We rent picking equipment to parcel and mail-order warehouses, where it is used hard by people who don't own it. We need a six-axis collaborative arm with a suction wand and a wrist camera, to move single items between totes.

1. We will take 5,000 a year. Aim for a purchase price of €9,000 each, without the control box.
2. It carries 5 kg at its tool face, tool pointing down, out to 850 mm from its base axis.
3. Every joint reaches 180°/s and turns one full turn either way.
4. It returns to a taught point within 0.1 mm.
5. The wand lifts items of up to 0.5 kg from the floor of totes 200 mm deep. Nothing wider than 30 mm may enter a tote.
6. People work beside it without a fence and guide it by hand. ISO/TS 15066 applies.
7. If power fails, it holds its load. A fitter must be able to free a joint without power.
8. With its 6 m supply cable it weighs less than 25 kg, so that one fitter can carry it.
9. It meets IP54 and works from 0 to 50 °C.
10. It bolts to our stands: four M8 threads, 15 mm deep, on a 132 mm circle, with two 8 mm dowels opposite each other on that circle, midway between threads.
11. The tool face follows ISO 9409-1-50-4-M6, since customers fit their own tools.
12. Our control box supplies 48 V and about 200 W in normal work. Vacuum is 0.8 bar below atmosphere, through a 6 mm hose. The camera connects by USB 3.
13. Our workshop must be able to change any joint, arm section or circuit board within an hour, with hand tools. Nothing may fit the wrong way round.

The designer's answer:

**What the shoulder has to carry**

The worst case is a level arm with 5 kg at 0.85 m: 5 × 9.81 × 0.85 = 42 N m. The arm's own weight adds more. I estimate 8 kg of upper arm at 0.21 m, 3 kg of forearm at 0.63 m and 3 kg of wrists at 0.85 m, which make another 60 N m. The shoulder therefore holds about 102 N m before it accelerates anything.

A size 25 strain wave gear allows 108 N m as a mean and 150 N m at starts and stops, so it fits only if those masses are right. With 6% to spare, they must be worked out from the model before release. Planetary gears would cost less, but one arcminute of play is 0.25 mm at 0.85 m, and the brief allows 0.1 mm.

**Two joint sizes**

One joint size throughout would be simplest to stock. But the large gear and motor weigh 1.3 kg more than the small ones. Three of them in the wrists would add 4 kg at 0.85 m, or 33 N m, and overload the shoulder. The small gear can't serve the elbow either: the load alone puts 5 × 9.81 × 0.492 = 24 N m there, against a mean limit of 11 N m. So base, shoulder and elbow share the large joint, and the wrists share a small one. This repetition also serves the price.

The links are 425 and 392.2 mm long and lie side by side, 131 mm apart. In one plane, the forearm would fold only until it met the upper arm. Here their widest rims pass with 21 mm between them. Fingers can be crushed there, so the controller holds the folding elbow's force there to 140 N, the limit of ISO/TS 15066 for a lasting grip on hands and fingers, which costs speed.

**Inside a joint**

At 101:1, 180°/s means 3,030 rpm at the motor. The large joint's 150 N m peak needs 1.49 N m before losses, and its motor gives 1.9 N m, so gear and seals may take 22%. A strain wave gear can lose more; if tests show that, the motor must grow. The wrist's 28 N m needs 0.28 N m from a 0.42 N m motor.

Gear, motor, brake and board are stacked round a hollow shaft. A crossed roller bearing carries the output. A tube fixed to the output runs back through the shaft, so the output angle is read under the lid. At 20 bits, one step is 0.005 mm at 0.85 m.

**Holding the load without power**

A disc brake with the same grip would need a magnet that pulls against its full 190 N spring. I use a catch instead. A small spring lifts a pin between the arms of a star on the motor shaft, eight in a large joint and four in a wrist. The solenoid only works against that spring: it takes 26 W for 0.2 s, then 0.7 W.

The star sits between two linings, so it slips rather than stopping the gear dead. In a large joint, 2 × 0.35 × 190 N × 15 mm gives 2.0 N m, or about 200 N m at the output. With friction at 0.3 it is still 173 N m, above the 102 N m to be held. The solenoid's rod ends above the carrier plate, so with the lid off a finger can free the joint.

The price of a catch is a drop. With four arms, the motor could turn 90° before one meets the pin. That is 0.9° at the joint, or 13 mm at 0.85 m from the shoulder alone. It could crush a hand beneath, so the large star has eight arms, which halve the drop to 6.6 mm. They also make it heavier: at full speed it strikes the pin with about 1.35 kN, where four arms would strike with 1.05 kN. On an arm that is 1,350 N × 10 mm over 8 mm³, or 1,700 MPa, over three times what C45 bears, so the star needs a stronger steel or another shape. Whether the smaller drop spares the hand, whether the arms then stand that blow, and whether the pin still catches at speed, has to be tested.

**Connections that open with two screws**

A bolted flange needs a ring of screws and room for a key at each one. Six connections, from the foot to the forearm, use a split V-clamp with two M4 screws instead. Face teeth carry the torque: 150 N m at a 44 mm radius is 227 N on each of the 15 that bear. The sixteenth is wider and only sets the direction.

The slimmer wrists use a spigot and eight radial M3 screws, one of them 5° out of step, so these fit one way too.

**Castings, tubes and bar**

Each joint housing holds a gear cup and a motor sleeve behind a side port. At 15,000 large and 15,000 small housings a year, gravity die casting in A356 pays for its dies and accepts the sand core that this inside needs. High-pressure casting would break the core. The shape pays with 1.5° of draft and 1.2 mm of stock on machined faces. Where a large housing carries a flange, the wall behind it is 8 mm thick.

The arm sections are drawn 6061 tube with turned end rings welded on. Turning the upper arm from solid would start with 8 kg of bar. The upper tube is 86 mm across and the forearm 75 mm, both with 3 mm walls. At the weld recesses 2.5 mm remains, and 150 N m gives 11 and 15 MPa there. Steel tubes of the same size would add 1.7 kg.

**Wires inside, hose outside**

Power and data run from board to board through the joints. One turn either way doesn't call for slip rings, but the wires must bear the twist, so each pole is split into fine wires: up to the elbow, three AWG22 share 10 A.

The vacuum hose and camera cable measure 6 and 5 mm. Side by side they can't pass the wrist's 9.5 mm tube, so they run outside, tied to the arm, with one long loop for base and shoulder and one for each joint beyond. Customers can snag them, but a damaged hose is changed without opening a joint.

**The tote end**

The cup's lip lies 283 mm from the tool face and 244 mm below the camera's hood, so only the 18 mm wand and the 25 mm cup with its slimmer fitting enter a tote. A 50 N sideways knock at the lip bends the wand most at its thread relief: 50 N × 256 mm over 165 mm³ is 78 MPa. 7075-T6 yields near 500 MPa, but the relief's corners are sharp, so repeated knocks must be tested. The same knock puts 15 N m on the force sensor behind the tool face, half as much again as a 10 N m sensor reads, so this one reads 20 N m. The cup holds 17 N, 3.5 times the weight of a 0.5 kg item.

A six-axis force sensor sits behind the tool face for hand guiding and contact sensing. The hose is tied off ahead of it, so that its drag doesn't reach the sensor.

**Building and repairing**

Each joint is built and closed on the bench, up to its lid. The arm then grows outward from the foot: feed the wires, mesh the teeth, close the clamp, slide the rubber band over it. Lids, tool and hose come last.

A drive board comes out from under the lid. Two dowels bring the encoder plate back to the same place. To change a joint, the fitter cuts the hose ties, unplugs the neighbouring boards and opens the connections on either side.

**Check against the brief**

- **Payload:** 102 N m against 108 N m at the shoulder by estimated masses; to be tested. It exceeds the gear's 67 N m nominal rating at 2,000 rpm, so steady work at full reach shortens gear life, which has to be calculated for the buyer's duty. A 5 kg load with its centre 100 mm beyond the tool face can stand 223 mm from wrist 1's axis. That makes 11 N m, that gear's whole mean limit, before the wrists' own weight. With the tool down it is 5 N m; tilting such a load needs a larger gear. The load's 49 N would also fill a 50 N force sensor, so this one reads 300 N and leaves room for quick lifts.
- **Reach:** met. With the cup at the level of the stand's face, the wand's axis reaches 897 mm. A tool that points down can't come within 133 mm of the base axis.
- **Speed:** to be tested; the motors must reach 3,030 rpm under load.
- **Full turns:** missed at the elbow, which ends about 160° either side of straight. The shoulder makes its full turn only where the stand leaves the arm room to pass below the foot. Wrist 1 makes its own only with the wand turned aside, or the cup strikes the elbow. Near the ends of the other joints' travel, hose and cable bend and twist beyond their ratings, so programs should stay away from there. Would the buyer accept these limits? Full turns would take another arm layout and hose route.
- **Return within 0.1 mm:** to be tested.
- **Totes:** met, with 244 mm of depth, 25 mm of width and 3.5 times the item's weight.
- **ISO/TS 15066:** to be tested, and the elbow's 140 N has to be measured where the links pass. At 0.85 m, 180°/s is 2.7 m/s, which by the standard's model strikes a free hand with about 550 N. It allows 280 N, so near people the controller must halve that speed. A 5 kg load weighs 49 N, lifting it at 1 g adds as much, and contact with a hand may add 140 N. That makes 238 N, so the sensor's range is 300 N, at some loss of fineness. Sideways at the cup's lip, though, 140 N would put 42 N m on it, twice what it reads. The controller must stop the arm before 20 N m, which is 67 N there, and the sensor's overload limit is still to be tested.
- **Power failure:** at rest, holding is met by calculation: 173 N m against 102 N m, and in the wrists 28 N m against 11 N m. Catching at full speed waits for the stronger star. Release is met with the lid off. The drop before the catch engages, and any slip after it, remain a weak spot.
- **Mass:** about 21 kg with cable, by estimate, against 25 kg; met.
- **IP54 and temperature:** to be tested. Rubber bands, gaskets and lip seals close the joints and lids, and a 1 mm rubber gasket the foot's cover. Water could also enter at the force sensor's seat and under the tool plate, through the sensor's open bore. A gasket would give under load there, so both faces are coated with a jointing compound that doesn't set.
- **Stand:** met. The M8 × 30 bolts take 12.4 mm of the 15 mm threads.
- **Tool face:** met, with four M6 threads and a 6 mm dowel on a 50 mm circle, a 63 mm spigot and a 31.5 mm recess.
- **Supply:** 48 V, vacuum and USB connections are met; 200 W is to be tested.
- **Repair within an hour:** to be tested. One-way fitting is met at the clamps and wrist connections, but missed at the foot, which fits its stand two ways round. With evenly spaced screws, the force sensor and tool plate would fit six ways, the tool's circuit board three ways and the camera two ways. In each of these four, one screw sits out of step, which makes sensor and camera special orders. For the foot, may one of the stand's dowels be thinner?
- **Price:** not costed, so €9,000 isn't shown; a costing must precede release. Two joint sizes, shared castings and stock tube serve it.

The model that follows has neither the missing full turns, nor a foot that fits one way only, nor the stronger star. It can't be released until the changes and sums named here are made, the tests are passed and the buyer has answered both questions.

design.py (build123d, millimetres) builds the pieces and their assembly, and ends with product, the parts list, where each made piece names the folder of its shop programs. Its other words: bodies: what moves as one, the first standing still; joins: how the copies of a body hold; joints: a tree, each at 0 in the pose drawn; holds_by: the pair that keeps a setting, or hand, or load; stops: copies that meet at the end of a range; couples: gears, screws, belts and cables; followers: pushed along until they touch; springs: their two ends; order: each copy with the way it comes from, and how far; show: about six seconds of the product at work; stands: false if it is held, hung or bolted down; mounted: what a wall, door or bench holds; yearly: how many are made in a year; spec: the ratings, loads, sizes and flows of such a product; drives: what moves each axis; tools: tool points with their payload; unit: two parts of one bought reducer or screw; harnesses: wires and cables with their ends, holds and runs, cut to length; tolerances: datums, sizes and fits that matter, by piece. Part 1 of 3:

FILE: design.py
import functools
import math
from collections import defaultdict
from types import SimpleNamespace as Sizes

from build123d import *


def sin(degrees):
    return math.sin(math.radians(degrees))


def cos(degrees):
    return math.cos(math.radians(degrees))


def tan(degrees):
    return math.tan(math.radians(degrees))


# ---- Links, and the pose
SHOULDER_HEIGHT, UPPER_ARM, FOREARM = 162.5, 425, 392.2
UPPER_OFFSET, FORE_OFFSET, WRIST_OFFSET = 138, 7, 133.3  # beside the base axis
WRIST_LENGTH, TOOL_LENGTH = 99.7, 99.6
YAW, LEAN, RISE, DIP, TOOL_TURN = -42, -16, 17, 2, 40
RATIO = 101  # 200 and 202 teeth, flexspline fixed

# ---- General
EDGE = 0.3  # broken edge
LEAD_IN = 0.5
PLAY = 0.04  # of a pilot, on the diameter
PRESS, BEARING_FIT = 0.03, 0.01  # of a press fit and of a bearing's seat, on the diameter
BEARING_TRUE = 0.015  # position of a motor bearing's seat
BEARING_SUFFIX = "2Z/C3"  # shielded, and with clearance to spare once its thin inner ring is pressed on
SQUEEZE = 0.25  # rubber lips and bands are drawn this far into what they press on
STOCK = 1.2  # on the machined faces of castings
DRAFT = 1.5
PRINT = 20  # length of a core print
PITCH = {2: 0.4, 3: 0.5, 4: 0.7, 6: 1}
CLEAR = {2: 2.4, 3: 3.4, 4: 4.5, 6: 6.6}
SINK_D = 6.72  # head of ISO 10642 M3
G18_D, G18_PITCH, G18_DRILL = 9.73, 0.907, 8.8  # G1/8, ISO 228

# ---- Clamped connection: z from the parting plane into each flange
BAND, BAND_T = 13, 1.5
FLANK = 30  # of teeth and clamp faces, to the parting plane
TEETH, TOOTH_W, TOOTH_H, KEY_EXTRA = 16, 8, 1.6, 3
KEY_FLOOR = KEY_EXTRA + 1  # the key's pocket stays 0.25 clear of each flank, so that only the like teeth bear
FACE_GAP, RIDGE_Z, PILOT_H = 0.15, 3.3, 2
FLANGE_WALL = 8  # of a casting, behind the flange that carries an arm's tube
CLAMP_W, CLAMP_GAP, CLAMP_SEAT, CLAMP_THREAD, CLAMP_SINK_D = 12, 1, 8.5, 12.5, 7.4


def coupling(radius):
    return Sizes(radius=radius, screw=radius - 6.5, ridge=radius - 10, waist=radius - 12, neck=radius - 12.5, pilot=radius - 15.5, bore=radius - 18.5)


MAIN, FORE = coupling(58), coupling(52)

# ---- Screwed connection of the wrist
COLLAR, COLLAR_D, SPIGOT_D, SPIGOT_BORE = 8, 69, 64, 52
SUNK_AT, BUTTON_AT = (0, 180), (45, 90, 135, 225, 270, 310)  # one out of step, so that it fits one way only
SLIDE_BORE, SLIDE_SLIT, RIM_T = 72.4, 1, 1.2

# ---- Joints: origin where the port's axis crosses, z toward the lid, x toward the port
LARGE = Sizes(
    name="Large", radius=MAIN.radius, wall=3.5, end=-62, port=63, blend=8,
    rim_z=39, rim_slope=21, lid_z=64, lid_slope=7, lid_r=54, lid_edge=5,
    gear=25, gear_d=110, gear_pcd=102, screw=4, screws=12, thread=7.2, ring_t=11.5,
    spline_z=-58, spline_d=85, spline_t=10, spline_pcd=77, pitch_d=64, race_d=88, inner_w=18, outer_w=16, brim_t=3, web=4,
    shaft_d=25, shaft_bore=20, bearing="6805", bearing_d=37, bearing_w=7, bearing_split=28.8, rotor_bore=30, nut_m=28, nut_t=5,
    stator_d=85, gap_d=63, stack=18, winding=5.5, tube_d=19, tube_bore=15, tube_seat=10, preload_t=0.5, puller_pcd=36, shield_web=2.3,
    catch_r=35, star_arms=8, star_root=9, star_fillet=4, friction_d=35, wave_t=0.4, clip_t=1.2, clip_groove=23.9, clip_b=3, clip_lug=4.4,
    post_r=48.5, posts={45: 10, 135: 6, 225: 6, 315: 10}, dowels=(54, 216), spoke=16, board_d=105, board_bore=35, grommet=19, grip=3.6,
    catch_at=200, leads_at=110, flats_at=120, reader_at=270,
    plug_h=16.5, sockets={"J1": (42, 22), "J2": (42, 338), "J3": (45, 90), "J4": (33.5, 245), "J5": (33.5, 297), "J6": (46, 178), "J7": (30, 25), "J8": (32, 340), "J9": (42, 155)})
WRIST = Sizes(
    name="Wrist", radius=38.5, wall=3, end=-47.5, port=42.7, blend=6,
    rim_z=24.5, rim_slope=23, lid_z=58, lid_slope=0, lid_r=35.5, lid_edge=6,
    gear=14, gear_d=70, gear_pcd=64, screw=3, screws=8, thread=6.5, ring_t=10.5,
    spline_z=-46.5, spline_d=50, spline_t=6, spline_pcd=44, pitch_d=35.6, race_d=52, inner_w=13.5, outer_w=12, brim_t=2.5, web=3.5,
    shaft_d=17, shaft_bore=13, bearing="6803", bearing_d=26, bearing_w=5, bearing_split=19.9, rotor_bore=21, nut_m=20, nut_t=3.5,
    stator_d=50, gap_d=35, stack=14, winding=4, tube_d=12, tube_bore=9.5, tube_seat=6.5, preload_t=0.4, puller_pcd=21.5, shield_web=2,
    catch_r=22.5, star_arms=4, star_root=6, star_fillet=6, friction_d=24, wave_t=0.2, clip_t=1, clip_groove=16.2, clip_b=2.3, clip_lug=3.8,
    post_r=29.5, posts={60: 10, 180: 10, 300: 10}, dowels=(47, 193), spoke=6, board_d=68, board_bore=26, grommet=10, grip=2.8,
    catch_at=215, leads_at=120, flats_at=260, reader_at=120,
    plug_h=10, sockets={"J1": (28.5, 277), "J2": (28.5, 326), "J3": (28.5, 90), "J4": (28.5, 141), "J5": (28, 33), "J6": (29, 247), "J7": (19.5, 251), "J8": (20.5, 348)})
LONG_PORT, PORT_D = 69.3, 2 * WRIST.radius - 1  # of wrist 2
STACK_Z, FRONT_Z = -15, -20  # stator's shoulder; motor side of the front bearing
MAGNET_OUT, AIR_GAP, SLOTS, POLES, STATOR_LEDGE = 2, 0.6, 18, 16, 0.5
SEAL_W, SEAL_H, LIP, RACEWAY = 4, 4, 1.5, 0.4
WAVE_H, WAVE_TURNS, WAVES = 3, 3, 3.5  # crest-to-crest wave springs, as fitted
SHIELD_T, SHIELD_PILOT, SHIELD_SKIRT, SHIELD_RECESS, LEAD_SLOT = 8, 4, 1, 2, 8
CAP_D, CAP_BORE, CAP_T, CAP_PCD, CAP_SCREWS = 55, 34.4, 2, 46, 3  # locates the rear bearing of a large joint
POST_THREAD, STUD, SPACER_D, SPACER_H = 7, 6, 6, 3
RIB_W, RIB_ROUND, BOSS_ROUND = 7, 2, 3
BOARD_POST, CARRIER_POST, BOARD_T, CARRIER_T = 10, 15, 1.6, 1.5
GUIDE_D, GUIDE_L, GUIDE_HOLE, LUG_W, ADJUST = 4, 40, 4.05, 8, 0.8  # the carrier's dowels, and the travel in its slots
PORT_GROMMET, GROMMET_LIP, GROMMET_SLOT = 6, 1.5, 3
STAR_T, FRICTION_T, LINING_T, FLAT_DEPTH = 1.5, 1, 1, 1
STAR_WAIST, STAR_HOLLOW, STAR_TIP, STAR_HEAD, STAR_PAST = 2.6, 10, 3, 2.4, 1.6  # each arm reaches past the pin's axis, and takes the pin in a hollow of its flank
STAR_LIFT = WAVE_H + FRICTION_T + LINING_T
CATCH_D, CATCH_H, CATCH_BORE, CATCH_HOLLOW, CATCH_GAP, CATCH_STROKE = 8, 11, 5, 7, 0.4, 3  # at full speed a large star strikes with 1.35 kN, 2.2 GPa in the hollow
BUSH_D, BUSH_H, BUSH_SEAT, VENT_D, VENT_OFF = 12, 10, 7, 2, 3.5  # DIN 179
BUSH_BAND = [-0.009, 0.002]  # K6: the steel bush stays tight in a warm aluminium shield
SPRING_D, SPRING_WIRE, SPRING_FREE, CATCH_SPRING = 4.5, 0.3, 14, CATCH_GAP + CATCH_HOLLOW
SOLENOID_D, SOLENOID_H, SOLENOID_HOLES, CORE_D, CORE_H, ROD_D, TAIL = 16, 14, 12, 7.5, 8, 2, 2.5
ROD_OFF = 3.4  # the solenoid's rod bears on the pin's outer edge, 0.8 clear of the star's tips
TRACK_H, RING_HUB, RING_W, HUB_WALL, READ_GAP = 3, 3, 4.5, 3, 0.5  # both rings are read on their rims, so the standoffs' heights do not enter the gaps
READER_W, READER_L, READER_REACH, READER_HOLES, SET_SCREW = 6, 12, 6, 7, 3
ENCODER_WALL, HUB_DROP, RING_SPACE, TUBE_FLAT = 4.5, 2.5, 1, 0.2
RING_T, ENCODER_H = TRACK_H + RING_HUB, HUB_DROP + TRACK_H
READER_H = HUB_DROP + RING_T + RING_SPACE + TRACK_H
TUBE_COLLAR, NUT_SLOT, NUT_SLOT_H = 1.5, 3, 1.2
LID_WALL, BEAD, BEAD_H, BEAD_ROUND, POCKET_D = 2, 1.2, 3, 1, 7
LID_PAD_W, LID_PAD_Z, LID_PAD_T = 14, 31, 0.6
GASKET_T, GASKET_GAP, GASKET_W = 2, 1.4, 3.2  # the standoffs stop the lid at 30% squeeze

for j in (LARGE, WRIST):  # the stack, from the output to the lid
    j.race_z = j.spline_z + j.spline_t
    j.seat_z = j.race_z + j.inner_w + 1 + j.brim_t
    j.outer_z = j.seat_z - j.brim_t - j.outer_w
    j.gear_seat = j.gear_d + PLAY  # F7: the gear can follow its cam by 0.03 or more
    j.hub_z = j.spline_z - SEAL_W - 1 - j.tube_seat
    j.nose_d, j.nose_z, j.cam_z = j.shaft_d - 1, j.spline_z - SEAL_W - 0.5, j.race_z + 4
    j.floor_z = STACK_Z - j.winding - 1
    j.spring_z = FRONT_Z - j.bearing_w - WAVE_H
    j.seal_z = j.spring_z - LIP - SEAL_W
    j.lip_d = j.shaft_d + 5
    j.nut_z = STACK_Z + j.stack + MAGNET_OUT
    j.rear_z = j.nut_z + j.nut_t + 0.5
    j.deck_z = j.rear_z + j.bearing_w + LIP + SHIELD_RECESS  # top of the end shield
    j.sleeve_z, j.sleeve_r = j.deck_z - SHIELD_T, j.stator_d / 2 + j.wall
    j.star_z, j.star_r, j.solenoid_r = j.deck_z + STAR_LIFT, j.catch_r + STAR_PAST, j.catch_r + ROD_OFF
    j.clip_z = j.star_z + STAR_T + LINING_T + FRICTION_T
    j.flat_r, j.flat_z = j.shaft_d / 2 - FLAT_DEPTH, j.deck_z + WAVE_H - 1
    j.board_z = j.deck_z + BOARD_POST
    j.plug_z = j.board_z + BOARD_T + j.plug_h
    j.carrier_z = j.board_z + BOARD_T + CARRIER_POST
    j.motor_ring_z, j.motor_ring_r = j.carrier_z - READER_H - RING_HUB, j.nose_d / 2 + RING_W
    j.hub_r, j.reader_r = j.tube_d / 2 + HUB_WALL, j.motor_ring_r + READ_GAP + READER_REACH
    j.encoder_d = 2 * (j.hub_r + READ_GAP + ENCODER_WALL)
    j.encoder_pcd = j.encoder_d - ENCODER_WALL
PARTING_Z, PORT_PARTING = LARGE.end - BAND / 2, LARGE.port + BAND / 2
WRIST_SEAT = WRIST.end - 0.3 - RIM_T  # where a collar meets a wrist's output flange
WRIST_FACE = WRIST_SEAT - COLLAR

# ---- Foot: four M8 on a 132 circle, two 8 H7 dowels
FOOT_D, FOOT_SKIRT, FOOT_BORE, FOOT_PCD, FOOT_HOLE, FOOT_PAD = 149, 18, 107, 132, 8.5, 16
FOOT_PARTING = SHOULDER_HEIGHT + PARTING_Z
NICHE_AT, NICHE_R, NICHE_FLARE = 66.4, 8.3, 40  # for ISO 7089 washers
DOWEL_D, DOWEL_DEPTH = 8, 9
COVER_D, COVER_T, COVER_SEAL, COVER_RECESS, COVER_PCD, COVER_AT = 120, 1.5, 1, 5, 113, 20
COVER_Z = COVER_RECESS - COVER_SEAL - COVER_T
GLAND_M, GLAND_Z, GLAND_FACE, GLAND_SPOT = 16, 32, 66, 30  # a 19 mm socket enters the spot face
EARTH_AT, FOOT_STRAP_AT, FOOT_ROOF = (0, 46.5), (46.5, 0), 78
WASHER_D, WASHER_BORE, WASHER_T = 16, 8.4, 1.6  # ISO 7089 M8
FOOT_BOLT = 30  # length
STAND_Z = FOOT_BOLT - FOOT_PAD - WASHER_T  # the stand's face lies above the bolts' tips by the thread that they take in it

# ---- Tubes and elbow bend
UPPER_D, UPPER_BORE, FORE_D, FORE_BORE, FLARE_RIM, FLARE = 86, 80, 75, 69, 4, 15
UPPER_LENGTH = UPPER_ARM - 2 * PORT_PARTING
BEND_DROP, BEND_REACH, BEND_WALL = UPPER_OFFSET - FORE_OFFSET + LARGE.end - BAND, 60, 4
FORE_START = BEND_REACH + BAND / 2
FORE_LENGTH = FOREARM - WRIST.port - COLLAR - FORE_START
# stock tube, orbital-welded to its end rings and dressed flush; teeth and threads are cut after that, in line
FLARE_SEAM, END_SEAM, WELD_PILOT, WELD_SEAT, WELD_PLAY, RING_BORE = BAND / 2 + FLARE_RIM + FLARE + 5, 14, 5, 0.5, 0.1, 2

# ---- Tool flange, in the coordinates of wrist 3; its face is ISO 9409-1-50-4-M6
TOOL_D, TOOL_END, TOOL_BEVEL, TOOL_FLOOR, TOOL_FLOOR_T = 75, -93.1, 2.5, -76, 5
ISO_D, ISO_PCD, ISO_RECESS_D, ISO_RECESS, ISO_DOWEL, ISO_DOWEL_DEPTH = 63, 50, 31.5, 6.2, 6, 6.2
SENSOR_D, SENSOR_T, SENSOR_PCD, SENSOR_HUB_PCD, SENSOR_PILOT = 56, 9, 46, 22, 12
SENSOR_AT = (0, 60, 120, 190, 240, 300)  # of both its screw rings; one out of step, so that sensor and plate fit one way only
SENSOR_Z = TOOL_FLOOR - TOOL_FLOOR_T
PLATE_Z = SENSOR_Z - SENSOR_T
SOCKET_Z, SOCKET_FLAT, SOCKET_FLAT_W, SOCKET_AT = -67, 35, 14, 90
TOOL_BOARD_D, TOOL_POST_R, TOOL_POSTS, SENSOR_LEAD = 60, 25, (30, 155, 270), (0, -10)  # one post out of step
TOOL_SOCKETS = {"J1": (11.5, -19.5, 55), "J2": (-11, -16, 120), "J3": (-12, 16, 35), "J4": (9.5, -7, 55)}
TIE_AT, TIE_BRIDGE, TIE_SLOT_W, TIE_SLOT_L = (21, 2), 3, 2, 5

# ---- Picking tool, in the same coordinates
ADAPTER_TOP, ADAPTER_END, ADAPTER_SEAT = -94, -127, -109.6
ADAPTER_EDGE, ADAPTER_RECESS_D, ADAPTER_SINK_D = 6, ISO_D, 11
DOWEL_SLOT_W, DOWEL_SLOT_L, DOWEL_SLOT_H = ISO_DOWEL + 0.02, 7.5, 7
LOCK_AT, LOCK_Z, LOCK_SCREW, LOCK_PLAIN, LOCK_SINK_D, LOCK_GROOVE, WAND_RELIEF = 204, -117, 25, 15, 8, 4.4, 0.7
ARM_W, ARM_H, ARM_FILLET, PAD_T, PAD_HOLES = 12, 18, 3.2, 5, 25
CAMERA_X, CAMERA_W, CAMERA_H, LENS_D, LENS_H = 83, 29, 40, 20, 10
HOLDER_W, HOLDER_TOP, HOLDER_END, HOLDER_DRAFT, HOOD_D, HOOD_H = 35, -84, -130, 0.6, 27, 9
CAMERA_Z, PAD_Z = HOLDER_END + 3, ADAPTER_TOP - ARM_H / 2
PAD_SCREWS = ((-PAD_HOLES / 2, PAD_Z), (PAD_HOLES / 2, PAD_Z + 4))  # y and z; one sits higher, so that the camera fits one way only
WAND_D, WAND_BORE, WAND_M, WAND_THREAD, WAND_END = 18, 8, 14, 16, -338
LOCK_HEAD = WAND_M / 2 - WAND_RELIEF + LOCK_SCREW
LOCK_FLOOR = LOCK_HEAD - 1  # the head stays clear, so that the tip clamps the wand
NIPPLE_AF, NIPPLE_H, CUP_D, CUP_H = 14, 19, 25, 26
AIR_Z, AIR_FLAT, AIR_D, AIR_SPOT, AIR_THREAD = -109, 35, 6, 18, 8
FITTING_H = 19
HOSE_D, USB_D, CABLE_D, STRAP_W, STRAP_T, STRAP_REACH = 6, 5, 9, 4.8, 1.2, 15.5
STRAP_EYE, TIE_HEAD, TIE_HEAD_OFF, TIE_TAIL = HOSE_D + USB_D, 7, 25, 65
# what each strap goes round; of each of its eyes the angle, and the slant that points it along the hose's way
HOSE_STRAPS = {"Upper arm strap": (UPPER_D, {130: 0}), "Forearm strap": (FORE_D, {15: -30}), "Forearm double strap": (FORE_D, {15: 50, -115: 130}),
               "Wrist strap": (PORT_D, {0: -70}), "Tool strap": (TOOL_D, {60: 0})}
LID_STRAP_AT, LID_STRAP_SLANT = 300, 60  # behind wrist 3, so that each wrist axis has a small loop of its own

UP, DOWN = (Align.CENTER, Align.CENTER, Align.MIN), (Align.CENTER, Align.CENTER, Align.MAX)
PORT_SECTION = Plane(origin=(0, 0, 0), x_dir=(0, 0, 1), z_dir=(0, 1, 0))  # (radius, x) about the port's axis


# ---- Sketches and features that several pieces share
def polar(radius, angle, z=0):
    return (radius * cos(angle), radius * sin(angle), z)


def outline(*points, on=Plane.XZ):
    with BuildSketch(on) as sketch:
        with BuildLine():
            Polyline(*points, close=True)
        make_face()
    return sketch.sketch


def ring_section(bore, d, z, height, edge=0.0):
    with BuildSketch(Plane.XZ) as sketch:
        with Locations((bore / 2, z)):
            Rectangle((d - bore) / 2, height, align=Align.MIN)
        if edge:
            chamfer(sketch.vertices(), edge)
    return sketch.sketch


def make_ring(bore, d, height, edge=0.0):
    with BuildPart() as ring:
        revolve(ring_section(bore, d, 0, height, edge), Axis.Z)
    return ring.part


def broken(radius, z, way=1):
    """The chamfer at a turned shoulder, from its face onto the round."""
    return [(radius - EDGE, z), (radius, z + way * EDGE)]


def slant(z, slope):
    return Plane(origin=(0, 0, z), x_dir=(cos(slope), 0, sin(slope)), z_dir=(-sin(slope), 0, cos(slope)))


def facing_down(z):
    return Plane(origin=(0, 0, z), x_dir=(1, 0, 0), z_dir=(0, 0, -1))


def facing_back(x):
    return Plane(origin=(x, 0, 0), x_dir=(0, 0, 1), z_dir=(-1, 0, 0))


def radial(radius, angles, z=0):
    """Places round the z axis that look outward."""
    return [Plane(origin=polar(radius, a, z), x_dir=(0, 0, 1), z_dir=polar(1, a)).location for a in angles]


def drilled_depth(m, thread):
    return thread + 2 * PITCH[m]


@functools.cache
def tapped(m, thread):
    """A blind tapped hole, down from z = 0."""
    with BuildPart() as hole:
        Cylinder(m / 2, thread, align=DOWN)
        Cylinder((m - PITCH[m]) / 2, drilled_depth(m, thread), align=DOWN)
    return hole.part


def flank_z(c, radius):
    return RIDGE_Z + (c.ridge - radius) * tan(FLANK)


def ridge(c, parting=0, way=1):
    """The rim of a clamped flange, from its face over the ridge into its neck."""
    points = [(c.waist, FACE_GAP), (c.waist, 1.5), (c.ridge, RIDGE_Z - 0.5), (c.ridge, RIDGE_Z), (c.neck, flank_z(c, c.neck)), (c.neck, BAND / 2)]
    return [(r, parting + way * z) for r, z in points]


def pilot(c, parting=0, way=1):
    """The spigot of a pocketed flange, from its bore to its face."""
    r = c.pilot - PLAY
    return [(r, parting + way * z) for r, z in ((c.bore, -PILOT_H), (r - LEAD_IN, -PILOT_H), (r, LEAD_IN - PILOT_H), (r, FACE_GAP))]


def tooth_places(extra=KEY_EXTRA):
    """Angle and half width of each tooth or pocket; the wide one is the key."""
    return [(k * 360 / TEETH, (TOOTH_W + extra * (k == 0)) / 2) for k in range(TEETH)]


@functools.cache
def teeth(pilot_r, waist_r):
    with BuildPart() as crown:
        for angle, half in tooth_places():
            root, tip = half + FACE_GAP / tan(FLANK), half - TOOTH_H / tan(FLANK)
            section = outline((-root, FACE_GAP), (-tip, -TOOTH_H), (tip, -TOOTH_H), (root, FACE_GAP), on=Plane.YZ.rotated((0, 0, angle)).offset(pilot_r))
            extrude(section, 6, both=True)
        revolve(ring_section(2 * pilot_r, 2 * waist_r, -5, 10), Axis.Z, mode=Mode.INTERSECT)
    return crown.part


@functools.cache
def pockets(pilot_r):
    with BuildPart() as cutter:  # the cutter runs out through the spigot
        for angle, half in tooth_places(KEY_FLOOR):
            floor, depth = half - TOOTH_W / 2, TOOTH_W / 2 * tan(FLANK)
            bottom = [(floor, depth), (-floor, depth)] if floor else [(0, depth)]
            section = outline((-half, 0), (-half, -3), (half, -3), (half, 0), *bottom, on=Plane.YZ.rotated((0, 0, angle)).offset(pilot_r))
            extrude(section, 7, both=True)
    return cutter.part


@functools.cache
def collar_holes():
    """The radial holes of a wrist collar, round z = 0, with z into its own piece."""
    with BuildPart() as holes:
        with Locations(radial(COLLAR_D / 2, [-a for a in SUNK_AT + BUTTON_AT])):
            Cylinder(CLEAR[3] / 2, 8)
        with Locations(radial(COLLAR_D / 2 + 1, SUNK_AT)):
            Cone(1, SINK_D / 2 + 1, SINK_D / 2, align=DOWN)
    return holes.part


def collar(face, way):
    """The end of a wrist collar, from its bore to the shoulder behind it."""
    points = [(SPIGOT_D / 2, LEAD_IN), (SPIGOT_D / 2 + LEAD_IN, 0), (COLLAR_D / 2, 0), (COLLAR_D / 2, COLLAR)]
    return [(r, face + way * z) for r, z in points]


def spigot(seat, rim_d):
    """A wrist spigot that points down, from its bore to its rim."""
    r, end = (SPIGOT_D - PLAY) / 2, seat - COLLAR
    return [(SPIGOT_BORE / 2, end), (r - LEAD_IN, end), (r, end + LEAD_IN), (r, seat), *broken(rim_d / 2, seat)]


# ---- Housings: gravity die castings round a sand core; the foundry's T6 treatment is no step of its own
def port_stub(j):
    """Outer radius, bore radius and length of the cast stub that becomes the flange or collar."""
    if j is LARGE:
        return MAIN.ridge + STOCK, MAIN.bore - STOCK, BAND / 2 + PILOT_H
    return COLLAR_D / 2 + STOCK, SPIGOT_D / 2 - STOCK, COLLAR


def drafted(face, half_width):
    """The two slopes of a cast face, which looks into the metal; they meet in the parting plane, y = 0."""
    return [Plane(face.offset(-STOCK).origin + (0, side * half_width, 0), z_dir=face.z_dir * cos(DRAFT) - (0, side * sin(DRAFT), 0)) for side in (1, -1)]


def cast_stub(end, radius, length):
    with BuildPart() as stub:
        with Locations(end.offset(length)):
            Cylinder(radius, length + 5, rotation=(0, 0, 90), align=DOWN)
        for slope in drafted(end, radius):
            split(bisect_by=slope)
    return stub.part


def housing_skin(j, port):
    stub_r, _, stub = port_stub(j)
    with BuildPart() as skin:
        Cylinder(j.radius, 4 * j.radius, rotation=(0, 0, 180))
        Cylinder(j.radius - 0.5, port + PRINT, rotation=(0, 90, 0), align=UP)
        fillet(skin.edges().filter_by(GeomType.BSPLINE), j.blend)
        for face in (Plane.XY.offset(j.end), facing_back(port), -slant(j.rim_z, j.rim_slope)):
            for slope in drafted(face, j.radius):
                split(bisect_by=slope)
        add(cast_stub(facing_back(port + stub), stub_r, stub))
    return skin.part


def housing_core(j, port):
    _, bore_r, stub = port_stub(j)
    inner_r, ring_z, hub_r = j.radius - j.wall, j.seat_z + j.ring_t, j.bearing_d / 2 + j.wall
    sleeve_top, stator_r, eye_r = j.sleeve_z + STOCK, j.stator_d / 2 - STATOR_LEDGE - STOCK, j.lip_d / 2 - STOCK
    with BuildPart() as core:
        with Locations((0, 0, j.floor_z)):
            Cylinder(inner_r, j.radius + PRINT + 5 - j.floor_z, rotation=(0, 0, 180), align=UP)
        revolve(outline((0, 0), (inner_r - 0.5, 0), (inner_r - 0.5, port - j.wall), (bore_r, port - j.wall), (bore_r, port + stub + PRINT), (0, port + stub + PRINT), on=PORT_SECTION), Axis.X)
        # gear cup and stator sleeve
        revolve(outline((0, j.end), (j.radius, j.end), (j.radius, ring_z), (j.sleeve_r + 2, ring_z), (j.sleeve_r, ring_z + 2), (j.sleeve_r, sleeve_top),
                        (stator_r, sleeve_top), (stator_r, j.floor_z), (0, j.floor_z), on=Plane.XZ.rotated((0, 0, 180))), Axis.Z, mode=Mode.SUBTRACT)
        with Locations((0, 0, -bore_r - 2)):  # fills the crotch, where sand would be too thin
            Box(2 * (j.radius + 4), 2 * j.radius, j.radius, align=DOWN, mode=Mode.SUBTRACT)
        if j is LARGE:
            with BuildSketch(facing_back(port)):  # the wall behind the flange, down to where the gear's cup backs it
                with Locations((j.seat_z, 0)):
                    Rectangle(2 * j.radius, 2 * j.radius, align=(Align.MIN, Align.CENTER))
                Circle(MAIN.bore + LEAD_IN, mode=Mode.SUBTRACT)
            extrude(amount=FLANGE_WALL, mode=Mode.SUBTRACT)
        with BuildSketch(Plane.XY.offset(sleeve_top)):  # ribs that take the standoffs
            for angle in j.posts:
                boss = j is WRIST and cos(angle) > 0  # in a wrist's port they end short, and leave the core 3 mm or more to the wall
                end, corner = (j.post_r + RIB_W / 2, BOSS_ROUND) if boss else (j.radius, RIB_ROUND)
                with Locations(Rot(0, 0, angle) * Pos((stator_r + 1 + end) / 2, 0)):
                    RectangleRounded(end - stator_r - 1, RIB_W, corner)
        extrude(amount=j.floor_z - sleeve_top, mode=Mode.SUBTRACT)
        # the gear's room, and the eye through the bulkhead
        gear_r, low, nose = j.gear_d / 2 - STOCK, j.end - PRINT, j.seal_z - STOCK
        revolve(outline((0, low), (gear_r, low), (gear_r, j.seat_z - STOCK), (hub_r + STOCK, j.seat_z - STOCK), (hub_r + STOCK, nose), (eye_r, nose),
                        (eye_r, j.spring_z + STOCK), (j.bearing_d / 2 - STOCK, j.spring_z + STOCK), (j.bearing_d / 2 - STOCK, 0), (0, 0)), Axis.Z)
    return core.part


def mouth(j):
    """The way into the gear's seat; in a wrist it is stepped for the joint seal."""
    steps = [(j.gear_seat / 2, j.end)] if j is LARGE else [(SPIGOT_D / 2 + SEAL_H, j.end), (j.gear_seat / 2, j.end + SEAL_W)]
    return [p for r, z in steps for p in ((r + LEAD_IN, z), (r, z + LEAD_IN), (r, z + SEAL_W))][:-1]


def make_housing(j, port):
    gear_r, hub_r, seal_r, stator_r, seat_r = j.gear_seat / 2, j.bearing_d / 2 + j.wall, j.shaft_d / 2 + SEAL_H, j.stator_d / 2, j.bearing_d / 2
    far, coil_r = j.radius + 5, stator_r - STATOR_LEDGE
    with BuildPart() as housing:
        add(housing_skin(j, port))
        add(housing_core(j, port), mode=Mode.SUBTRACT)
        split(bisect_by=slant(j.rim_z, j.rim_slope), keep=Keep.BOTTOM)
        # seats of gear, seal and front bearing, room of the windings, seat of stator and end shield
        revolve(outline((0, j.end - 5), (far, j.end - 5), (far, j.end), *mouth(j), (gear_r, j.seat_z), (hub_r, j.seat_z),
                        (hub_r, j.seal_z), (seal_r + EDGE, j.seal_z), (seal_r, j.seal_z + EDGE), (seal_r, j.seal_z + SEAL_W), (j.lip_d / 2, j.seal_z + SEAL_W),
                        (j.lip_d / 2, j.spring_z), (seat_r, j.spring_z), (seat_r, j.floor_z - EDGE), (seat_r + EDGE, j.floor_z), (coil_r, j.floor_z), (coil_r, STACK_Z), (stator_r, STACK_Z),
                        (stator_r, j.sleeve_z - LEAD_IN), (stator_r + LEAD_IN, j.sleeve_z), (j.board_d / 2 + 0.5, j.sleeve_z), (j.board_d / 2 + 0.5, j.sleeve_z + 2), (0, j.sleeve_z + 2)),
                Axis.Z, mode=Mode.SUBTRACT)
        with Locations(facing_down(j.seat_z)), PolarLocations(j.gear_pcd / 2, j.screws):
            add(tapped(j.screw, j.thread), mode=Mode.SUBTRACT)
        with Locations([polar(j.post_r, a, j.sleeve_z) for a in j.posts]):
            add(tapped(3, POST_THREAD), mode=Mode.SUBTRACT)
        if j is LARGE:
            turned = [(0, port - j.wall - 0.5), (MAIN.bore, port - j.wall - 0.5), *pilot(MAIN, PORT_PARTING, -1), *ridge(MAIN, PORT_PARTING, -1)]
        else:
            turned = [(0, port - j.wall - 0.5), (SPIGOT_D / 2, port - j.wall - 0.5), *collar(port + COLLAR, -1)]
        revolve(outline(*turned, (far, port), (far, port + PRINT), (0, port + PRINT), on=PORT_SECTION), Axis.X, mode=Mode.SUBTRACT)
        with Locations(facing_back(PORT_PARTING if j is LARGE else port + COLLAR / 2)):
            add(pockets(MAIN.pilot) if j is LARGE else collar_holes(), mode=Mode.SUBTRACT)
    return housing.part


# ---- Lids
def lid_dome(j, wall):
    """The lid's outside, or with a wall its inside, with a niche at each screw."""
    low = j.rim_z - j.radius * tan(j.rim_slope)
    taper = (j.radius - j.lid_r) / (j.lid_z - low)
    with BuildPart() as dome:
        with Locations((0, 0, low - 5)):
            Cone(j.radius + 5 * taper - wall, j.lid_r - 15 * taper - wall, j.lid_z - low + 20, align=UP)
        split(bisect_by=slant(j.lid_z - wall, j.lid_slope), keep=Keep.BOTTOM)
        fillet(dome.faces().filter_by(GeomType.PLANE).sort_by(Axis.Z)[-1].edges(), j.lid_edge - wall)
        for angle, post in j.posts.items():
            with BuildSketch(Plane.XY.rotated((0, 0, angle)).offset(j.carrier_z + CARRIER_T + post + LID_WALL - wall)):
                SlotCenterPoint((j.post_r + 6, 0), (j.post_r, 0), POCKET_D + 1.6 * wall)
            extrude(amount=14, taper=-3, mode=Mode.SUBTRACT)
            if wall and j is LARGE:  # inside, the niche is blended into the lid; the floor of a shallow one runs out in the lid's round edge
                root = dome.edges(Select.NEW)
                floor = root.group_by(Axis.Z, tol_digits=2)[0]
                fillet(root if len(floor) == 1 else root - floor, wall / 2)
    return dome.part


def lid_pad(j):
    """The raised field on the tall side of a wrist's lid."""
    with BuildPart() as pad:
        with BuildSketch(Plane.XY.offset(LID_PAD_Z)), Locations((-j.radius, 0)):
            Rectangle(LID_PAD_W, LID_PAD_W)
        extrude(amount=-LID_PAD_Z, taper=-DRAFT)
        add(lid_dome(j, -LID_PAD_T), mode=Mode.INTERSECT)
    return pad.part


def lid_skin(j):
    foot = slant(j.rim_z + GASKET_GAP / cos(j.rim_slope), j.rim_slope)
    with BuildPart() as skin:
        with BuildSketch(foot):  # the bead that presses the gasket
            Ellipse((j.radius + BEAD) / cos(j.rim_slope), j.radius + BEAD)
        with BuildSketch(slant(foot.origin.Z + BEAD_H, j.rim_slope)):
            Ellipse((j.radius + BEAD - 0.15) / cos(j.rim_slope), j.radius + BEAD - 0.15)
        loft()
        fillet(skin.faces().filter_by(GeomType.PLANE).sort_by(Axis.Z)[-1].edges(), BEAD_ROUND)
        add(lid_dome(j, 0))
        if j is WRIST:
            add(lid_pad(j))
        split(bisect_by=foot)
        with Locations([polar(j.post_r, a, j.carrier_z + CARRIER_T + post) for a, post in j.posts.items()]):
            Cylinder(CLEAR[3] / 2, LID_WALL, align=UP, mode=Mode.SUBTRACT)
    return skin.part


def make_lid(j):
    with BuildPart() as lid:
        add(lid_skin(j))
        add(lid_dome(j, LID_WALL), mode=Mode.SUBTRACT)
    return lid.part


def make_gasket(j):
    with BuildPart() as gasket:
        with BuildSketch():
            Ellipse(j.radius / cos(j.rim_slope), j.radius)
            Ellipse((j.radius - GASKET_W) / cos(j.rim_slope), j.radius - GASKET_W, mode=Mode.SUBTRACT)
        extrude(amount=GASKET_T)
    return gasket.part


# ---- Made parts of a joint
def output_flange_section(j):
    """As turned: bore for the cable tube, rim, register for the circular spline, seat for the nose seal."""
    tube_r, seal_r, spline_r, lip_z = j.tube_d / 2, j.nose_d / 2 + SEAL_H, j.spline_d / 2, j.spline_z + 3
    hub_r, seat_z = flange_moat(j)[0] / 2, j.hub_z + j.tube_seat
    if j is LARGE:
        rim = [(hub_r, PARTING_Z + FACE_GAP), *ridge(MAIN, PARTING_Z)[:-1], (MAIN.neck, lip_z)]
    else:
        rim_r, back = j.radius - 0.2, WRIST_SEAT + RIM_T
        rim = [(hub_r, WRIST_FACE), *spigot(WRIST_SEAT, 2 * rim_r)[1:], *broken(rim_r, back, -1)[::-1],
               (SPIGOT_D / 2, back), (SPIGOT_D / 2, lip_z - 1.5), (SPIGOT_D / 2 - 0.7, lip_z)]  # the joint seal's land
    return [(tube_r, j.hub_z + LEAD_IN), (tube_r + LEAD_IN, j.hub_z), (hub_r - LEAD_IN, j.hub_z), (hub_r, j.hub_z + LEAD_IN), *rim,
            (spline_r + LEAD_IN, lip_z), (spline_r, lip_z - LEAD_IN), (spline_r, j.spline_z),
            (seal_r + EDGE, j.spline_z), (seal_r, j.spline_z - EDGE), (seal_r, j.spline_z - SEAL_W), (seal_r - 2, j.spline_z - SEAL_W), (seal_r - 2, seat_z), (tube_r, seat_z)]


def flange_moat(j):
    """Inner and outer diameter of the recess for the screw heads."""
    return j.nose_d + 2 * SEAL_H + 5, 2 * MAIN.pilot if j is LARGE else SPIGOT_BORE


def make_output_flange(j):
    with BuildPart() as flange:
        revolve(outline(*output_flange_section(j)), Axis.Z)
        revolve(ring_section(*flange_moat(j), j.spline_z - j.web - 10, 10), Axis.Z, mode=Mode.SUBTRACT)
        with Locations((0, 0, j.spline_z)), PolarLocations(j.spline_pcd / 2, j.screws):
            Hole(CLEAR[j.screw] / 2)
        if j is LARGE:
            with Locations((0, 0, PARTING_Z)):
                add(teeth(MAIN.pilot, MAIN.waist))
        else:
            with Locations(radial(SPIGOT_D / 2, SUNK_AT + BUTTON_AT, WRIST_SEAT - COLLAR / 2)):
                Hole(3 / 2, 7)
    return flange.part


def ground_seats(j):
    """Diameter, start and end of each; a seal's land lies under the seat behind it, so that what is pressed on does not score it."""
    cam, front, rear, ring = j.spline_z + LEAD_IN, FRONT_Z - j.bearing_w - LEAD_IN, j.rear_z + j.bearing_w, j.motor_ring_z
    return {"nose seal": (j.nose_d - PLAY, j.nose_z + 1, cam), "cam": (j.nose_d + PRESS, cam, j.cam_z),
            "shaft seal": (j.shaft_d - PLAY, j.cam_z + LEAD_IN, front), "front bearing": (j.shaft_d + BEARING_FIT, front, FRONT_Z),
            "rear bearing": (j.shaft_d + BEARING_FIT, j.rear_z, rear), "brake": (j.shaft_d - PLAY, rear, ring - EDGE),
            "encoder": (j.nose_d - PLAY, ring, j.motor_ring_z + RING_T - EDGE)}


def make_motor_shaft(j):
    bore, nose, seat, rotor, thread = j.shaft_bore / 2, j.nose_d / 2, j.shaft_d / 2, (j.rotor_bore - PLAY) / 2, j.nut_m / 2
    step, shoulder, rotor_z, top = j.bearing_split / 2 - 0.2, j.rotor_bore / 2 + 2, STACK_Z - MAGNET_OUT, j.motor_ring_z + RING_T

    def seats(*names):
        return [(d / 2, z) for d, *ends in map(ground_seats(j).get, names) for z in ends]

    with BuildPart() as shaft:
        revolve(outline((bore, j.nose_z), (nose - LEAD_IN, j.nose_z), *seats("nose seal", "cam"), (seat - 0.2, j.cam_z), *seats("shaft seal", "front bearing"),
                        (step, FRONT_Z), (step, FRONT_Z + 1), (shoulder, FRONT_Z + 1), (shoulder, rotor_z), (rotor, rotor_z),
                        (rotor, j.nut_z - 2 - LEAD_IN), (rotor - LEAD_IN, j.nut_z - 2), (thread - 0.7, j.nut_z - 2), (thread - 0.7, j.nut_z), (thread, j.nut_z),
                        (thread, j.rear_z - LEAD_IN), (thread - LEAD_IN, j.rear_z), *seats("rear bearing", "brake"), (seat - 0.15, j.motor_ring_z),
                        *seats("encoder"), (nose - EDGE, top), (bore, top)), Axis.Z)
        revolve(ring_section(j.clip_groove, j.shaft_d + 2, j.clip_z - 0.1, j.clip_t + 0.1), Axis.Z, mode=Mode.SUBTRACT)  # DIN 471
        with Locations((0, 0, j.flat_z)), PolarLocations(j.flat_r + FLAT_DEPTH, 2):  # flats that drive the friction washers and the encoder ring
            Box(2 * FLAT_DEPTH, j.shaft_d, top - j.flat_z, align=UP, mode=Mode.SUBTRACT)
    return shaft.part


def make_rotor_nut(j):
    bore, r = j.nut_m / 2, j.nut_m / 2 + 2.5
    with BuildPart() as nut:
        revolve(outline((bore + EDGE, 0), (r - EDGE, 0), (r, EDGE), (r, j.nut_t), (bore, j.nut_t), (bore, EDGE)), Axis.Z)
        with Locations((0, 0, j.nut_t)):
            Box(3 * r, NUT_SLOT, NUT_SLOT_H, align=DOWN, mode=Mode.SUBTRACT)
    return nut.part


def lead_radius(j):
    return (j.stator_d + j.gap_d) / 4


def make_end_shield(j):
    pilot_r, seat_r, recess_r, low, top = (j.stator_d + PRESS) / 2, j.bearing_d / 2, j.friction_d / 2 + 1, j.sleeve_z - SHIELD_PILOT, j.deck_z
    lip_z, web_z, skirt_r = top - SHIELD_RECESS, j.sleeve_z - j.shield_web, j.stator_d / 2 - SHIELD_SKIRT
    with BuildPart() as shield:
        revolve(outline((seat_r + LEAD_IN, web_z), (skirt_r, web_z), (skirt_r, low), (pilot_r - LEAD_IN, low), (pilot_r, low + LEAD_IN), (pilot_r, j.sleeve_z),
                        (j.board_d / 2, j.sleeve_z), (j.board_d / 2, top - EDGE),
                        (j.board_d / 2 - EDGE, top), (recess_r, top), (recess_r, lip_z), (j.lip_d / 2, lip_z), (j.lip_d / 2, lip_z - LIP), (seat_r, lip_z - LIP), (seat_r, web_z + LEAD_IN)), Axis.Z)
        split(bisect_by=facing_back(j.sleeve_r))  # the bus wires pass here
        with BuildSketch(Plane.XY.rotated((0, 0, j.leads_at)).offset(low)):  # and the motor's leads here
            SlotCenterPoint((j.radius, 0), (lead_radius(j), 0), LEAD_SLOT)
        extrude(amount=top - low, mode=Mode.SUBTRACT)
        with Locations([polar(j.post_r, a, top) for a in j.posts]):
            Hole(CLEAR[3] / 2)
        with Locations(polar(j.catch_r, j.catch_at, top)):
            Cylinder(BUSH_D / 2, BUSH_SEAT, align=DOWN, mode=Mode.SUBTRACT)
            Cone(BUSH_D / 2, BUSH_D / 2 + EDGE, EDGE, align=DOWN, mode=Mode.SUBTRACT)
        with Locations(polar(j.catch_r - VENT_OFF, j.catch_at, top)):  # lets the air under the catch pin in and out
            Hole(VENT_D / 2)
        with Locations([polar(j.post_r, a, top) for a in j.dowels]):
            Hole(GUIDE_D / 2)
        if j is LARGE:
            with Locations(facing_down(web_z)), PolarLocations(CAP_PCD / 2, CAP_SCREWS):
                add(tapped(3, POST_THREAD), mode=Mode.SUBTRACT)
    return shield.part


def make_bearing_cap():
    with BuildPart() as cap:  # it clamps the outer ring, which stands 0.2 out of the shield, and takes the cam's thrust in braking
        revolve(ring_section(CAP_BORE, CAP_D, 0, CAP_T), Axis.Z)
        with PolarLocations(CAP_PCD / 2, CAP_SCREWS):
            Hole(CLEAR[3] / 2)
    return cap.part


def make_cable_tube(j):
    bore, r, low, top = j.tube_bore / 2, (j.tube_d + PRESS) / 2, j.hub_z - TUBE_COLLAR, j.carrier_z - HUB_DROP
    shank = (j.tube_d - PLAY / 2) / 2
    with BuildPart() as tube:
        revolve(outline((bore, low), (r + 2, low), (r + 2, j.hub_z), (r, j.hub_z), (r, j.hub_z + j.tube_seat), (shank, j.hub_z + j.tube_seat + LEAD_IN),
                        (shank, top - EDGE), (shank - EDGE, top), (bore + EDGE, top), (bore, top - EDGE)), Axis.Z)
        fillet(tube.edges().group_by(Axis.Z)[0].sort_by(SortBy.RADIUS)[0], TUBE_COLLAR)  # the wires bend out over this mouth
        with Locations((-j.tube_d / 2, 0, top)):  # on this flat the encoder's hub finds the joint's zero again
            Box(2 * TUBE_FLAT, j.tube_d, RING_T, align=DOWN, mode=Mode.SUBTRACT)
    return tube.part


def make_brake_collar(j):
    bore, step, low, top = j.shaft_d / 2 + 0.05, j.bearing_split / 2 - 0.1, j.rear_z + j.bearing_w, j.deck_z
    with BuildPart() as brake_collar:
        revolve(outline((bore, low), (step, low), (step, top - 1.5), (j.friction_d / 2, top - 1.5), (j.friction_d / 2, top), (bore, top)), Axis.Z)
    return brake_collar.part


def make_friction_washer(j):
    with BuildSketch() as bore:
        Circle(j.shaft_d / 2 + 0.1)
        Rectangle(2 * (j.flat_r + 0.1), j.friction_d, mode=Mode.INTERSECT)
    with BuildPart() as washer:
        Cylinder(j.friction_d / 2, FRICTION_T, align=UP)
        extrude(bore.sketch, FRICTION_T, mode=Mode.SUBTRACT)
    return washer.part


def make_brake_star(j):
    hub, waist = j.friction_d / 2 + 0.5, j.star_r - STAR_HEAD
    flank = [(hub - 3, -j.star_root / 2), (waist, -STAR_WAIST / 2), (j.star_r, -STAR_TIP / 2)]
    with BuildPart() as star:
        with BuildSketch() as flat:
            Circle(hub)
            with PolarLocations(0, j.star_arms):  # tapered, to spring evenly under the blow
                Polygon(*flank, *[(x, -y) for x, y in reversed(flank)], align=None)
            fillet(flat.vertices().filter_by(lambda v: waist < math.hypot(v.X, v.Y) < j.catch_r), STAR_HOLLOW)
            fillet(flat.vertices().filter_by(lambda v: math.hypot(v.X, v.Y) < hub + 0.1), j.star_fillet)
            fillet(flat.vertices().filter_by(lambda v: math.hypot(v.X, v.Y) > j.star_r), STAR_T / 2)
            Circle(j.shaft_d / 2 + 0.1, mode=Mode.SUBTRACT)
        extrude(amount=STAR_T)
    return star.part


def make_catch_pin():
    with BuildPart() as pin:
        Cylinder((CATCH_D - PLAY) / 2, CATCH_H, align=UP)
        chamfer(pin.edges().filter_by(GeomType.CIRCLE), EDGE)
        Cylinder(CATCH_BORE / 2, CATCH_HOLLOW, align=UP, mode=Mode.SUBTRACT)  # for its spring
    return pin.part


def make_catch_spring():
    return make_ring(SPRING_D - 2 * SPRING_WIRE, SPRING_D, CATCH_SPRING)


def carried(j):
    """Radius, angle and hole spacing of what hangs under the rim of the carrier plate."""
    return {"reader": (j.reader_r, j.reader_at, READER_HOLES), "solenoid": (j.solenoid_r, j.catch_at, SOLENOID_HOLES)}


def make_carrier_plate(j):
    port_x, (hole, slot) = j.sleeve_r + 1, (Vector(polar(j.post_r, a)) for a in j.dowels)
    with BuildPart() as plate:
        with BuildSketch() as flat:
            Circle(j.encoder_d / 2 + 1)
            for angle, reach, end in [(0, port_x, PORT_GROMMET + 4), *((a, j.post_r, LUG_W) for a in j.posts)]:
                with Locations(Rot(0, 0, angle)):
                    Polygon((0, -j.spoke / 2), (reach, -3), (reach, 3), (0, j.spoke / 2), align=None)
                with Locations(polar(reach, angle)):
                    Circle(end / 2)
            for dowel in (hole, slot):
                post = min((Vector(polar(j.post_r, a)) for a in j.posts), key=lambda p: (p - dowel).length)
                SlotCenterPoint((post + dowel) / 2, dowel, LUG_W)
            for radius, angle, apart in carried(j).values():
                with Locations(Rot(0, 0, angle)):
                    RectangleRounded(radius + 4, apart + 7, 3, align=(Align.MIN, Align.CENTER))
            make_face(flat.face().outer_wire().edges())  # no sliver stays open between two arms
            with Locations(Rot(0, 0, j.catch_at) * Pos(j.solenoid_r, 0)), GridLocations(0, SOLENOID_HOLES, 1, 2):
                Circle(CLEAR[2] / 2, mode=Mode.SUBTRACT)
            with Locations(Rot(0, 0, j.reader_at) * Pos(j.reader_r, 0)), GridLocations(0, READER_HOLES, 1, 2):  # the reader slides up to a foil on its ring
                SlotCenterToCenter(ADJUST, CLEAR[2], mode=Mode.SUBTRACT)
            Circle(j.grommet / 2, mode=Mode.SUBTRACT)  # the bus plugs pass, once the slit grommet is out
            with Locations((port_x, 0)):
                Circle(PORT_GROMMET / 2, mode=Mode.SUBTRACT)
                Rectangle(PORT_GROMMET, GROMMET_SLOT, align=(Align.MIN, Align.CENTER), mode=Mode.SUBTRACT)
            with Locations([polar(j.post_r, a) for a in j.posts], polar(j.solenoid_r, j.catch_at)):
                Circle(CLEAR[3] / 2, mode=Mode.SUBTRACT)
            with PolarLocations(j.encoder_pcd / 2, 3):
                Circle(CLEAR[2] / 2, mode=Mode.SUBTRACT)
            with Locations(hole):  # the end shield's two dowels centre and clock it, so gaps and zero come back after a board is changed
                Circle(GUIDE_HOLE / 2, mode=Mode.SUBTRACT)
            SlotCenterPoint(slot, slot + (hole - slot).normalized() * ADJUST / 2, GUIDE_HOLE, mode=Mode.SUBTRACT)
        extrude(flat.sketch, CARRIER_T)
    return plate.part


def make_drive_board(j):
    with BuildPart() as board:
        with BuildSketch():
            Circle(j.board_d / 2)
            Circle(j.board_bore / 2, mode=Mode.SUBTRACT)
            with Locations((j.board_d / 2, 0)):  # way for the bus wires
                RectangleRounded(14, 14, 3, mode=Mode.SUBTRACT)
            with Locations(polar(j.board_d / 2, j.leads_at)):  # and for the motor's leads
                Circle(4.5, mode=Mode.SUBTRACT)
            with Locations([polar(j.post_r, a) for a in j.posts], polar(j.solenoid_r, j.catch_at)):
                Circle(3.2 / 2, mode=Mode.SUBTRACT)
            with Locations([polar(j.post_r, a) for a in j.dowels]):
                Circle(CLEAR[GUIDE_D] / 2, mode=Mode.SUBTRACT)
        extrude(amount=BOARD_T)
    return board.part


# ---- Clamps and bands
def clamp_section(c):
    groove, bore, outer = c.ridge + 0.5, c.neck + 0.5, c.radius - BAND_T
    half = [(c.waist + 0.6, 0.8), (groove, 1.9), (groove, flank_z(c, groove)), (bore, flank_z(c, bore)), (bore, CLAMP_W / 2), (outer, CLAMP_W / 2)]
    return half + [(r, -z) for r, z in reversed(half)]


def make_clamp_half(c, threaded):
    with BuildPart() as clamp:
        revolve(outline(*clamp_section(c)), Axis.Z)
        split(bisect_by=Plane.ZX.offset(CLAMP_GAP / 2))
        for x in (-c.screw, c.screw):
            if threaded:
                with Locations(Plane(origin=(x, CLAMP_GAP / 2, 0), z_dir=(0, -1, 0))):
                    add(tapped(4, CLAMP_THREAD), mode=Mode.SUBTRACT)
            else:
                with Locations(Plane(origin=(x, CLAMP_SEAT, 0), z_dir=(0, 1, 0))):
                    Hole(CLEAR[4] / 2)
                with BuildSketch(Plane.ZX.offset(CLAMP_SEAT)):
                    SlotCenterPoint((0, 1.2 * x), (0, x), CLAMP_SINK_D)
                extrude(amount=c.radius, mode=Mode.SUBTRACT)
    return clamp.part


def make_flat_ring(radius, width):
    bore, side, tip = radius - BAND_T - SQUEEZE, width / 2 - 0.2, width / 2 + SQUEEZE
    half = [(bore, tip), (bore + 0.5, tip), (bore + 1, side), (radius - EDGE, side), (radius, side - EDGE)]
    with BuildPart() as band:  # stretched on; a greased bead at each side seals on the face beside it
        revolve(outline(*half, *[(r, -z) for r, z in reversed(half)]), Axis.Z)
    return band.part


def make_slide_ring():
    with BuildPart() as ring:  # slit, to be laid round the closed connection
        revolve(ring_section(SLIDE_BORE, 2 * (WRIST.radius - BAND_T), LEAD_IN - COLLAR / 2, COLLAR - 2 * LEAD_IN), Axis.Z)
        with Locations((0, SLIDE_BORE / 2)):
            Box(SLIDE_SLIT, 4, COLLAR, mode=Mode.SUBTRACT)
    return ring.part


# ---- Foot, tubes and elbow bend
def niche(grow=0):
    """Corners of a bolt's niche in the foot, on the +x side: mouth, start of the round, its bottom, and the same mirrored."""
    r = NICHE_R + grow
    side = Vector(NICHE_AT - r * sin(NICHE_FLARE), r * cos(NICHE_FLARE))
    mouth = side + Vector(polar(26, NICHE_FLARE))
    return [(mouth.X, mouth.Y), (side.X, side.Y), (NICHE_AT - r, 0), (side.X, -side.Y), (mouth.X, -mouth.Y)]

def make_foot():
    top = FOOT_PARTING - BAND / 2
    with BuildPart() as foot:
        revolve(outline(*pilot(MAIN, FOOT_PARTING, -1), *ridge(MAIN, FOOT_PARTING, -1), *broken(MAIN.radius, top, -1), (MAIN.radius, top - 6), (FOOT_D / 2, FOOT_SKIRT),
                        (FOOT_D / 2, LEAD_IN), (FOOT_D / 2 - LEAD_IN, 0), (COVER_D / 2 + 0.3, 0), (COVER_D / 2 + 0.3, COVER_RECESS), (FOOT_BORE / 2, COVER_RECESS),
                        (FOOT_BORE / 2, FOOT_ROOF), (MAIN.bore, FOOT_ROOF)), Axis.Z)
        with Locations(facing_down(FOOT_PARTING)):
            add(pockets(MAIN.pilot), mode=Mode.SUBTRACT)
        a, b, c, d, e = niche()
        for angle in range(45, 360, 90):
            with BuildSketch(Plane.XY.rotated((0, 0, angle)).offset(FOOT_PAD)):
                with BuildLine():
                    Polyline(d, e, a, b)
                    ThreePointArc(b, c, d)
                make_face()
            extrude(amount=top, dir=(0, 0, 1), mode=Mode.SUBTRACT)
        with PolarLocations(FOOT_PCD / 2, 4, 45):
            Hole(FOOT_HOLE / 2)
        with PolarLocations(FOOT_PCD / 2, 2, 90):
            Cylinder(DOWEL_D / 2, DOWEL_DEPTH, align=UP, mode=Mode.SUBTRACT)
        with Locations(facing_down(COVER_RECESS)), PolarLocations(COVER_PCD / 2, 4, COVER_AT):
            add(tapped(3, POST_THREAD), mode=Mode.SUBTRACT)
        with Locations(EARTH_AT, FOOT_STRAP_AT), Locations(facing_down(FOOT_ROOF)):
            add(tapped(3, 6), mode=Mode.SUBTRACT)
        with Locations(radial(GLAND_FACE, [180], GLAND_Z)):
            Cylinder(GLAND_SPOT / 2, 20, align=UP, mode=Mode.SUBTRACT)
            Cylinder(GLAND_M / 2, 20, align=DOWN, mode=Mode.SUBTRACT)
    return foot.part


def make_foot_gasket():
    with BuildPart() as gasket:
        revolve(ring_section(FOOT_BORE, COVER_D, 0, COVER_SEAL), Axis.Z)
        with PolarLocations(COVER_PCD / 2, 4, -COVER_AT):
            Hole(CLEAR[3] / 2)
    return gasket.part


def make_foot_cover():
    with BuildPart() as cover:
        Cylinder(COVER_D / 2, COVER_T, align=UP)
        with PolarLocations(COVER_PCD / 2, 4, -COVER_AT):
            Hole(CLEAR[3] / 2)
    return cover.part


def weld_pilot(d, bore, seam):
    """The end of a ring that enters its tube and backs the weld, from the outside to the bore."""
    r, top = (bore - WELD_PLAY) / 2 + WELD_SEAT, seam + WELD_PILOT
    return [(d / 2, seam), (r, seam), (r, top - LEAD_IN), (r - LEAD_IN, top), (bore / 2 - RING_BORE, top)]


def make_flare_ring(c, d, bore):
    rim, inner = BAND / 2 + FLARE_RIM, bore / 2 - RING_BORE
    flare = [(c.radius, rim), (d / 2, rim + FLARE)]
    with BuildPart() as ring:
        revolve(outline((inner, PILOT_H + 0.5), (c.pilot, PILOT_H + 0.5), (c.pilot, FACE_GAP), *ridge(c), *broken(c.radius, BAND / 2), *flare, *weld_pilot(d, bore, FLARE_SEAM)), Axis.Z)
        fillet([e for e in ring.edges().filter_by(GeomType.CIRCLE) if any(math.dist((e.radius, e.arc_center.Z), p) < 0.01 for p in flare)], 5)
        add(teeth(c.pilot, c.waist))
    return ring.part


def make_arm_tube(d, bore, end):
    with BuildPart() as tube:
        revolve(ring_section(bore, d, FLARE_SEAM, end - FLARE_SEAM), Axis.Z)
        with Locations(Plane.XY.offset(FLARE_SEAM), facing_down(end)):
            Cylinder(bore / 2 + WELD_SEAT, WELD_PILOT + 1, align=UP, mode=Mode.SUBTRACT)
    return tube.part


def make_upper_tube():
    return make_arm_tube(UPPER_D, UPPER_BORE, UPPER_LENGTH - FLARE_SEAM)


def make_forearm_tube():
    return make_arm_tube(FORE_D, FORE_BORE, FORE_LENGTH - END_SEAM)


def make_forearm_end_ring():
    with BuildPart() as ring:
        revolve(outline(*spigot(0, FORE_D), *weld_pilot(FORE_D, FORE_BORE, END_SEAM), (FORE_BORE / 2 - RING_BORE, 9), (SPIGOT_BORE / 2, 3)), Axis.Z)
        with Locations(radial(SPIGOT_D / 2, SUNK_AT + BUTTON_AT, -COLLAR / 2)):
            Hole(3 / 2, 7)
    return ring.part


def bend_body(wall):
    """A quarter turn from the elbow's flange below to the forearm's at +x, narrowing on the way."""
    first, last = MAIN.radius - 0.5, FORE.radius - 0.5
    with BuildPart() as body:
        for a in range(0, 91, 15):
            r = first + (last - first) * a / 90
            centre = (BEND_REACH - (BEND_REACH - first + r) * cos(a), 0, (BEND_DROP - last + r) * sin(a) - BEND_DROP)
            with BuildSketch(Plane(origin=centre, x_dir=(0, 1, 0), z_dir=(sin(a), 0, cos(a)))):
                Circle(r - wall)
        loft()
    return body.part


def bend_ends():
    """Each flange, and its parting plane looking into the bend."""
    return (MAIN, Plane.XY.offset(-BEND_DROP - BAND / 2)), (FORE, facing_back(FORE_START))


def bend_neck(c):
    """From a flange's parting plane to the hollow behind it."""
    return BAND / 2 + (FLANGE_WALL if c is FORE else BEND_WALL)


def bend_skin():
    with BuildPart() as skin:
        add(bend_body(0))
        for c, parting in bend_ends():
            add(cast_stub(parting.offset(BAND / 2), c.radius - 0.5, 0))
            add(cast_stub(parting.offset(-PILOT_H), c.ridge + STOCK, PILOT_H + BAND / 2 + 1))
    return skin.part


def bend_core():
    with BuildPart() as core:
        add(bend_body(BEND_WALL))
        for c, parting in bend_ends():
            split(bisect_by=parting.offset(bend_neck(c)))
        for c, parting in bend_ends():
            with Locations(parting.offset(-PRINT)):
                Cylinder(c.bore - STOCK, PRINT + bend_neck(c) + 1, rotation=(0, 0, 90), align=UP)
    return core.part


def make_elbow_bend():
    with BuildPart() as bend:
        add(bend_skin())
        add(bend_core(), mode=Mode.SUBTRACT)
        for c, parting in bend_ends():
            deep, far = bend_neck(c) + 0.5, c.radius + 1
            turned = outline((0, deep), (c.bore, deep), *pilot(c), *ridge(c), (far, BAND / 2), (far, -10), (0, -10), on=Plane(parting.location * Plane.XZ.location))
            revolve(turned, Axis(parting.origin, parting.z_dir), mode=Mode.SUBTRACT)
            with Locations(parting):
                add(pockets(c.pilot), mode=Mode.SUBTRACT)
    return bend.part


# ---- Tool flange
def make_tool_body():
    r, room, register = TOOL_D / 2, ISO_D / 2 + 0.5, SENSOR_D / 2
    with BuildPart() as body:
        revolve(outline(*collar(WRIST_SEAT, -1), (r, WRIST_FACE), (r, TOOL_END + TOOL_BEVEL), (r - TOOL_BEVEL, TOOL_END), (room, TOOL_END), (room, SENSOR_Z - 2), (register + LEAD_IN, SENSOR_Z - 2),
                        (register, SENSOR_Z - 2 + LEAD_IN), (register, SENSOR_Z), (15, SENSOR_Z), (15, TOOL_FLOOR), (SPIGOT_D / 2, TOOL_FLOOR)), Axis.Z)
        with Locations(facing_down(WRIST_SEAT - COLLAR / 2)):
            add(collar_holes(), mode=Mode.SUBTRACT)
        with Locations((0, 0, TOOL_FLOOR)):
            with Locations([polar(SENSOR_PCD / 2, a) for a in SENSOR_AT]):
                Hole(CLEAR[3] / 2)
            with Locations([polar(TOOL_POST_R, a) for a in TOOL_POSTS]):
                Hole(3 / 2)
        with Locations(radial(SOCKET_FLAT, [SOCKET_AT], SOCKET_Z)):
            Box(SOCKET_FLAT_W, TOOL_D, 10, align=UP, mode=Mode.SUBTRACT)
            Cylinder(8 / 2, 10, mode=Mode.SUBTRACT)  # M8 x 0.5 for the connector
    return body.part
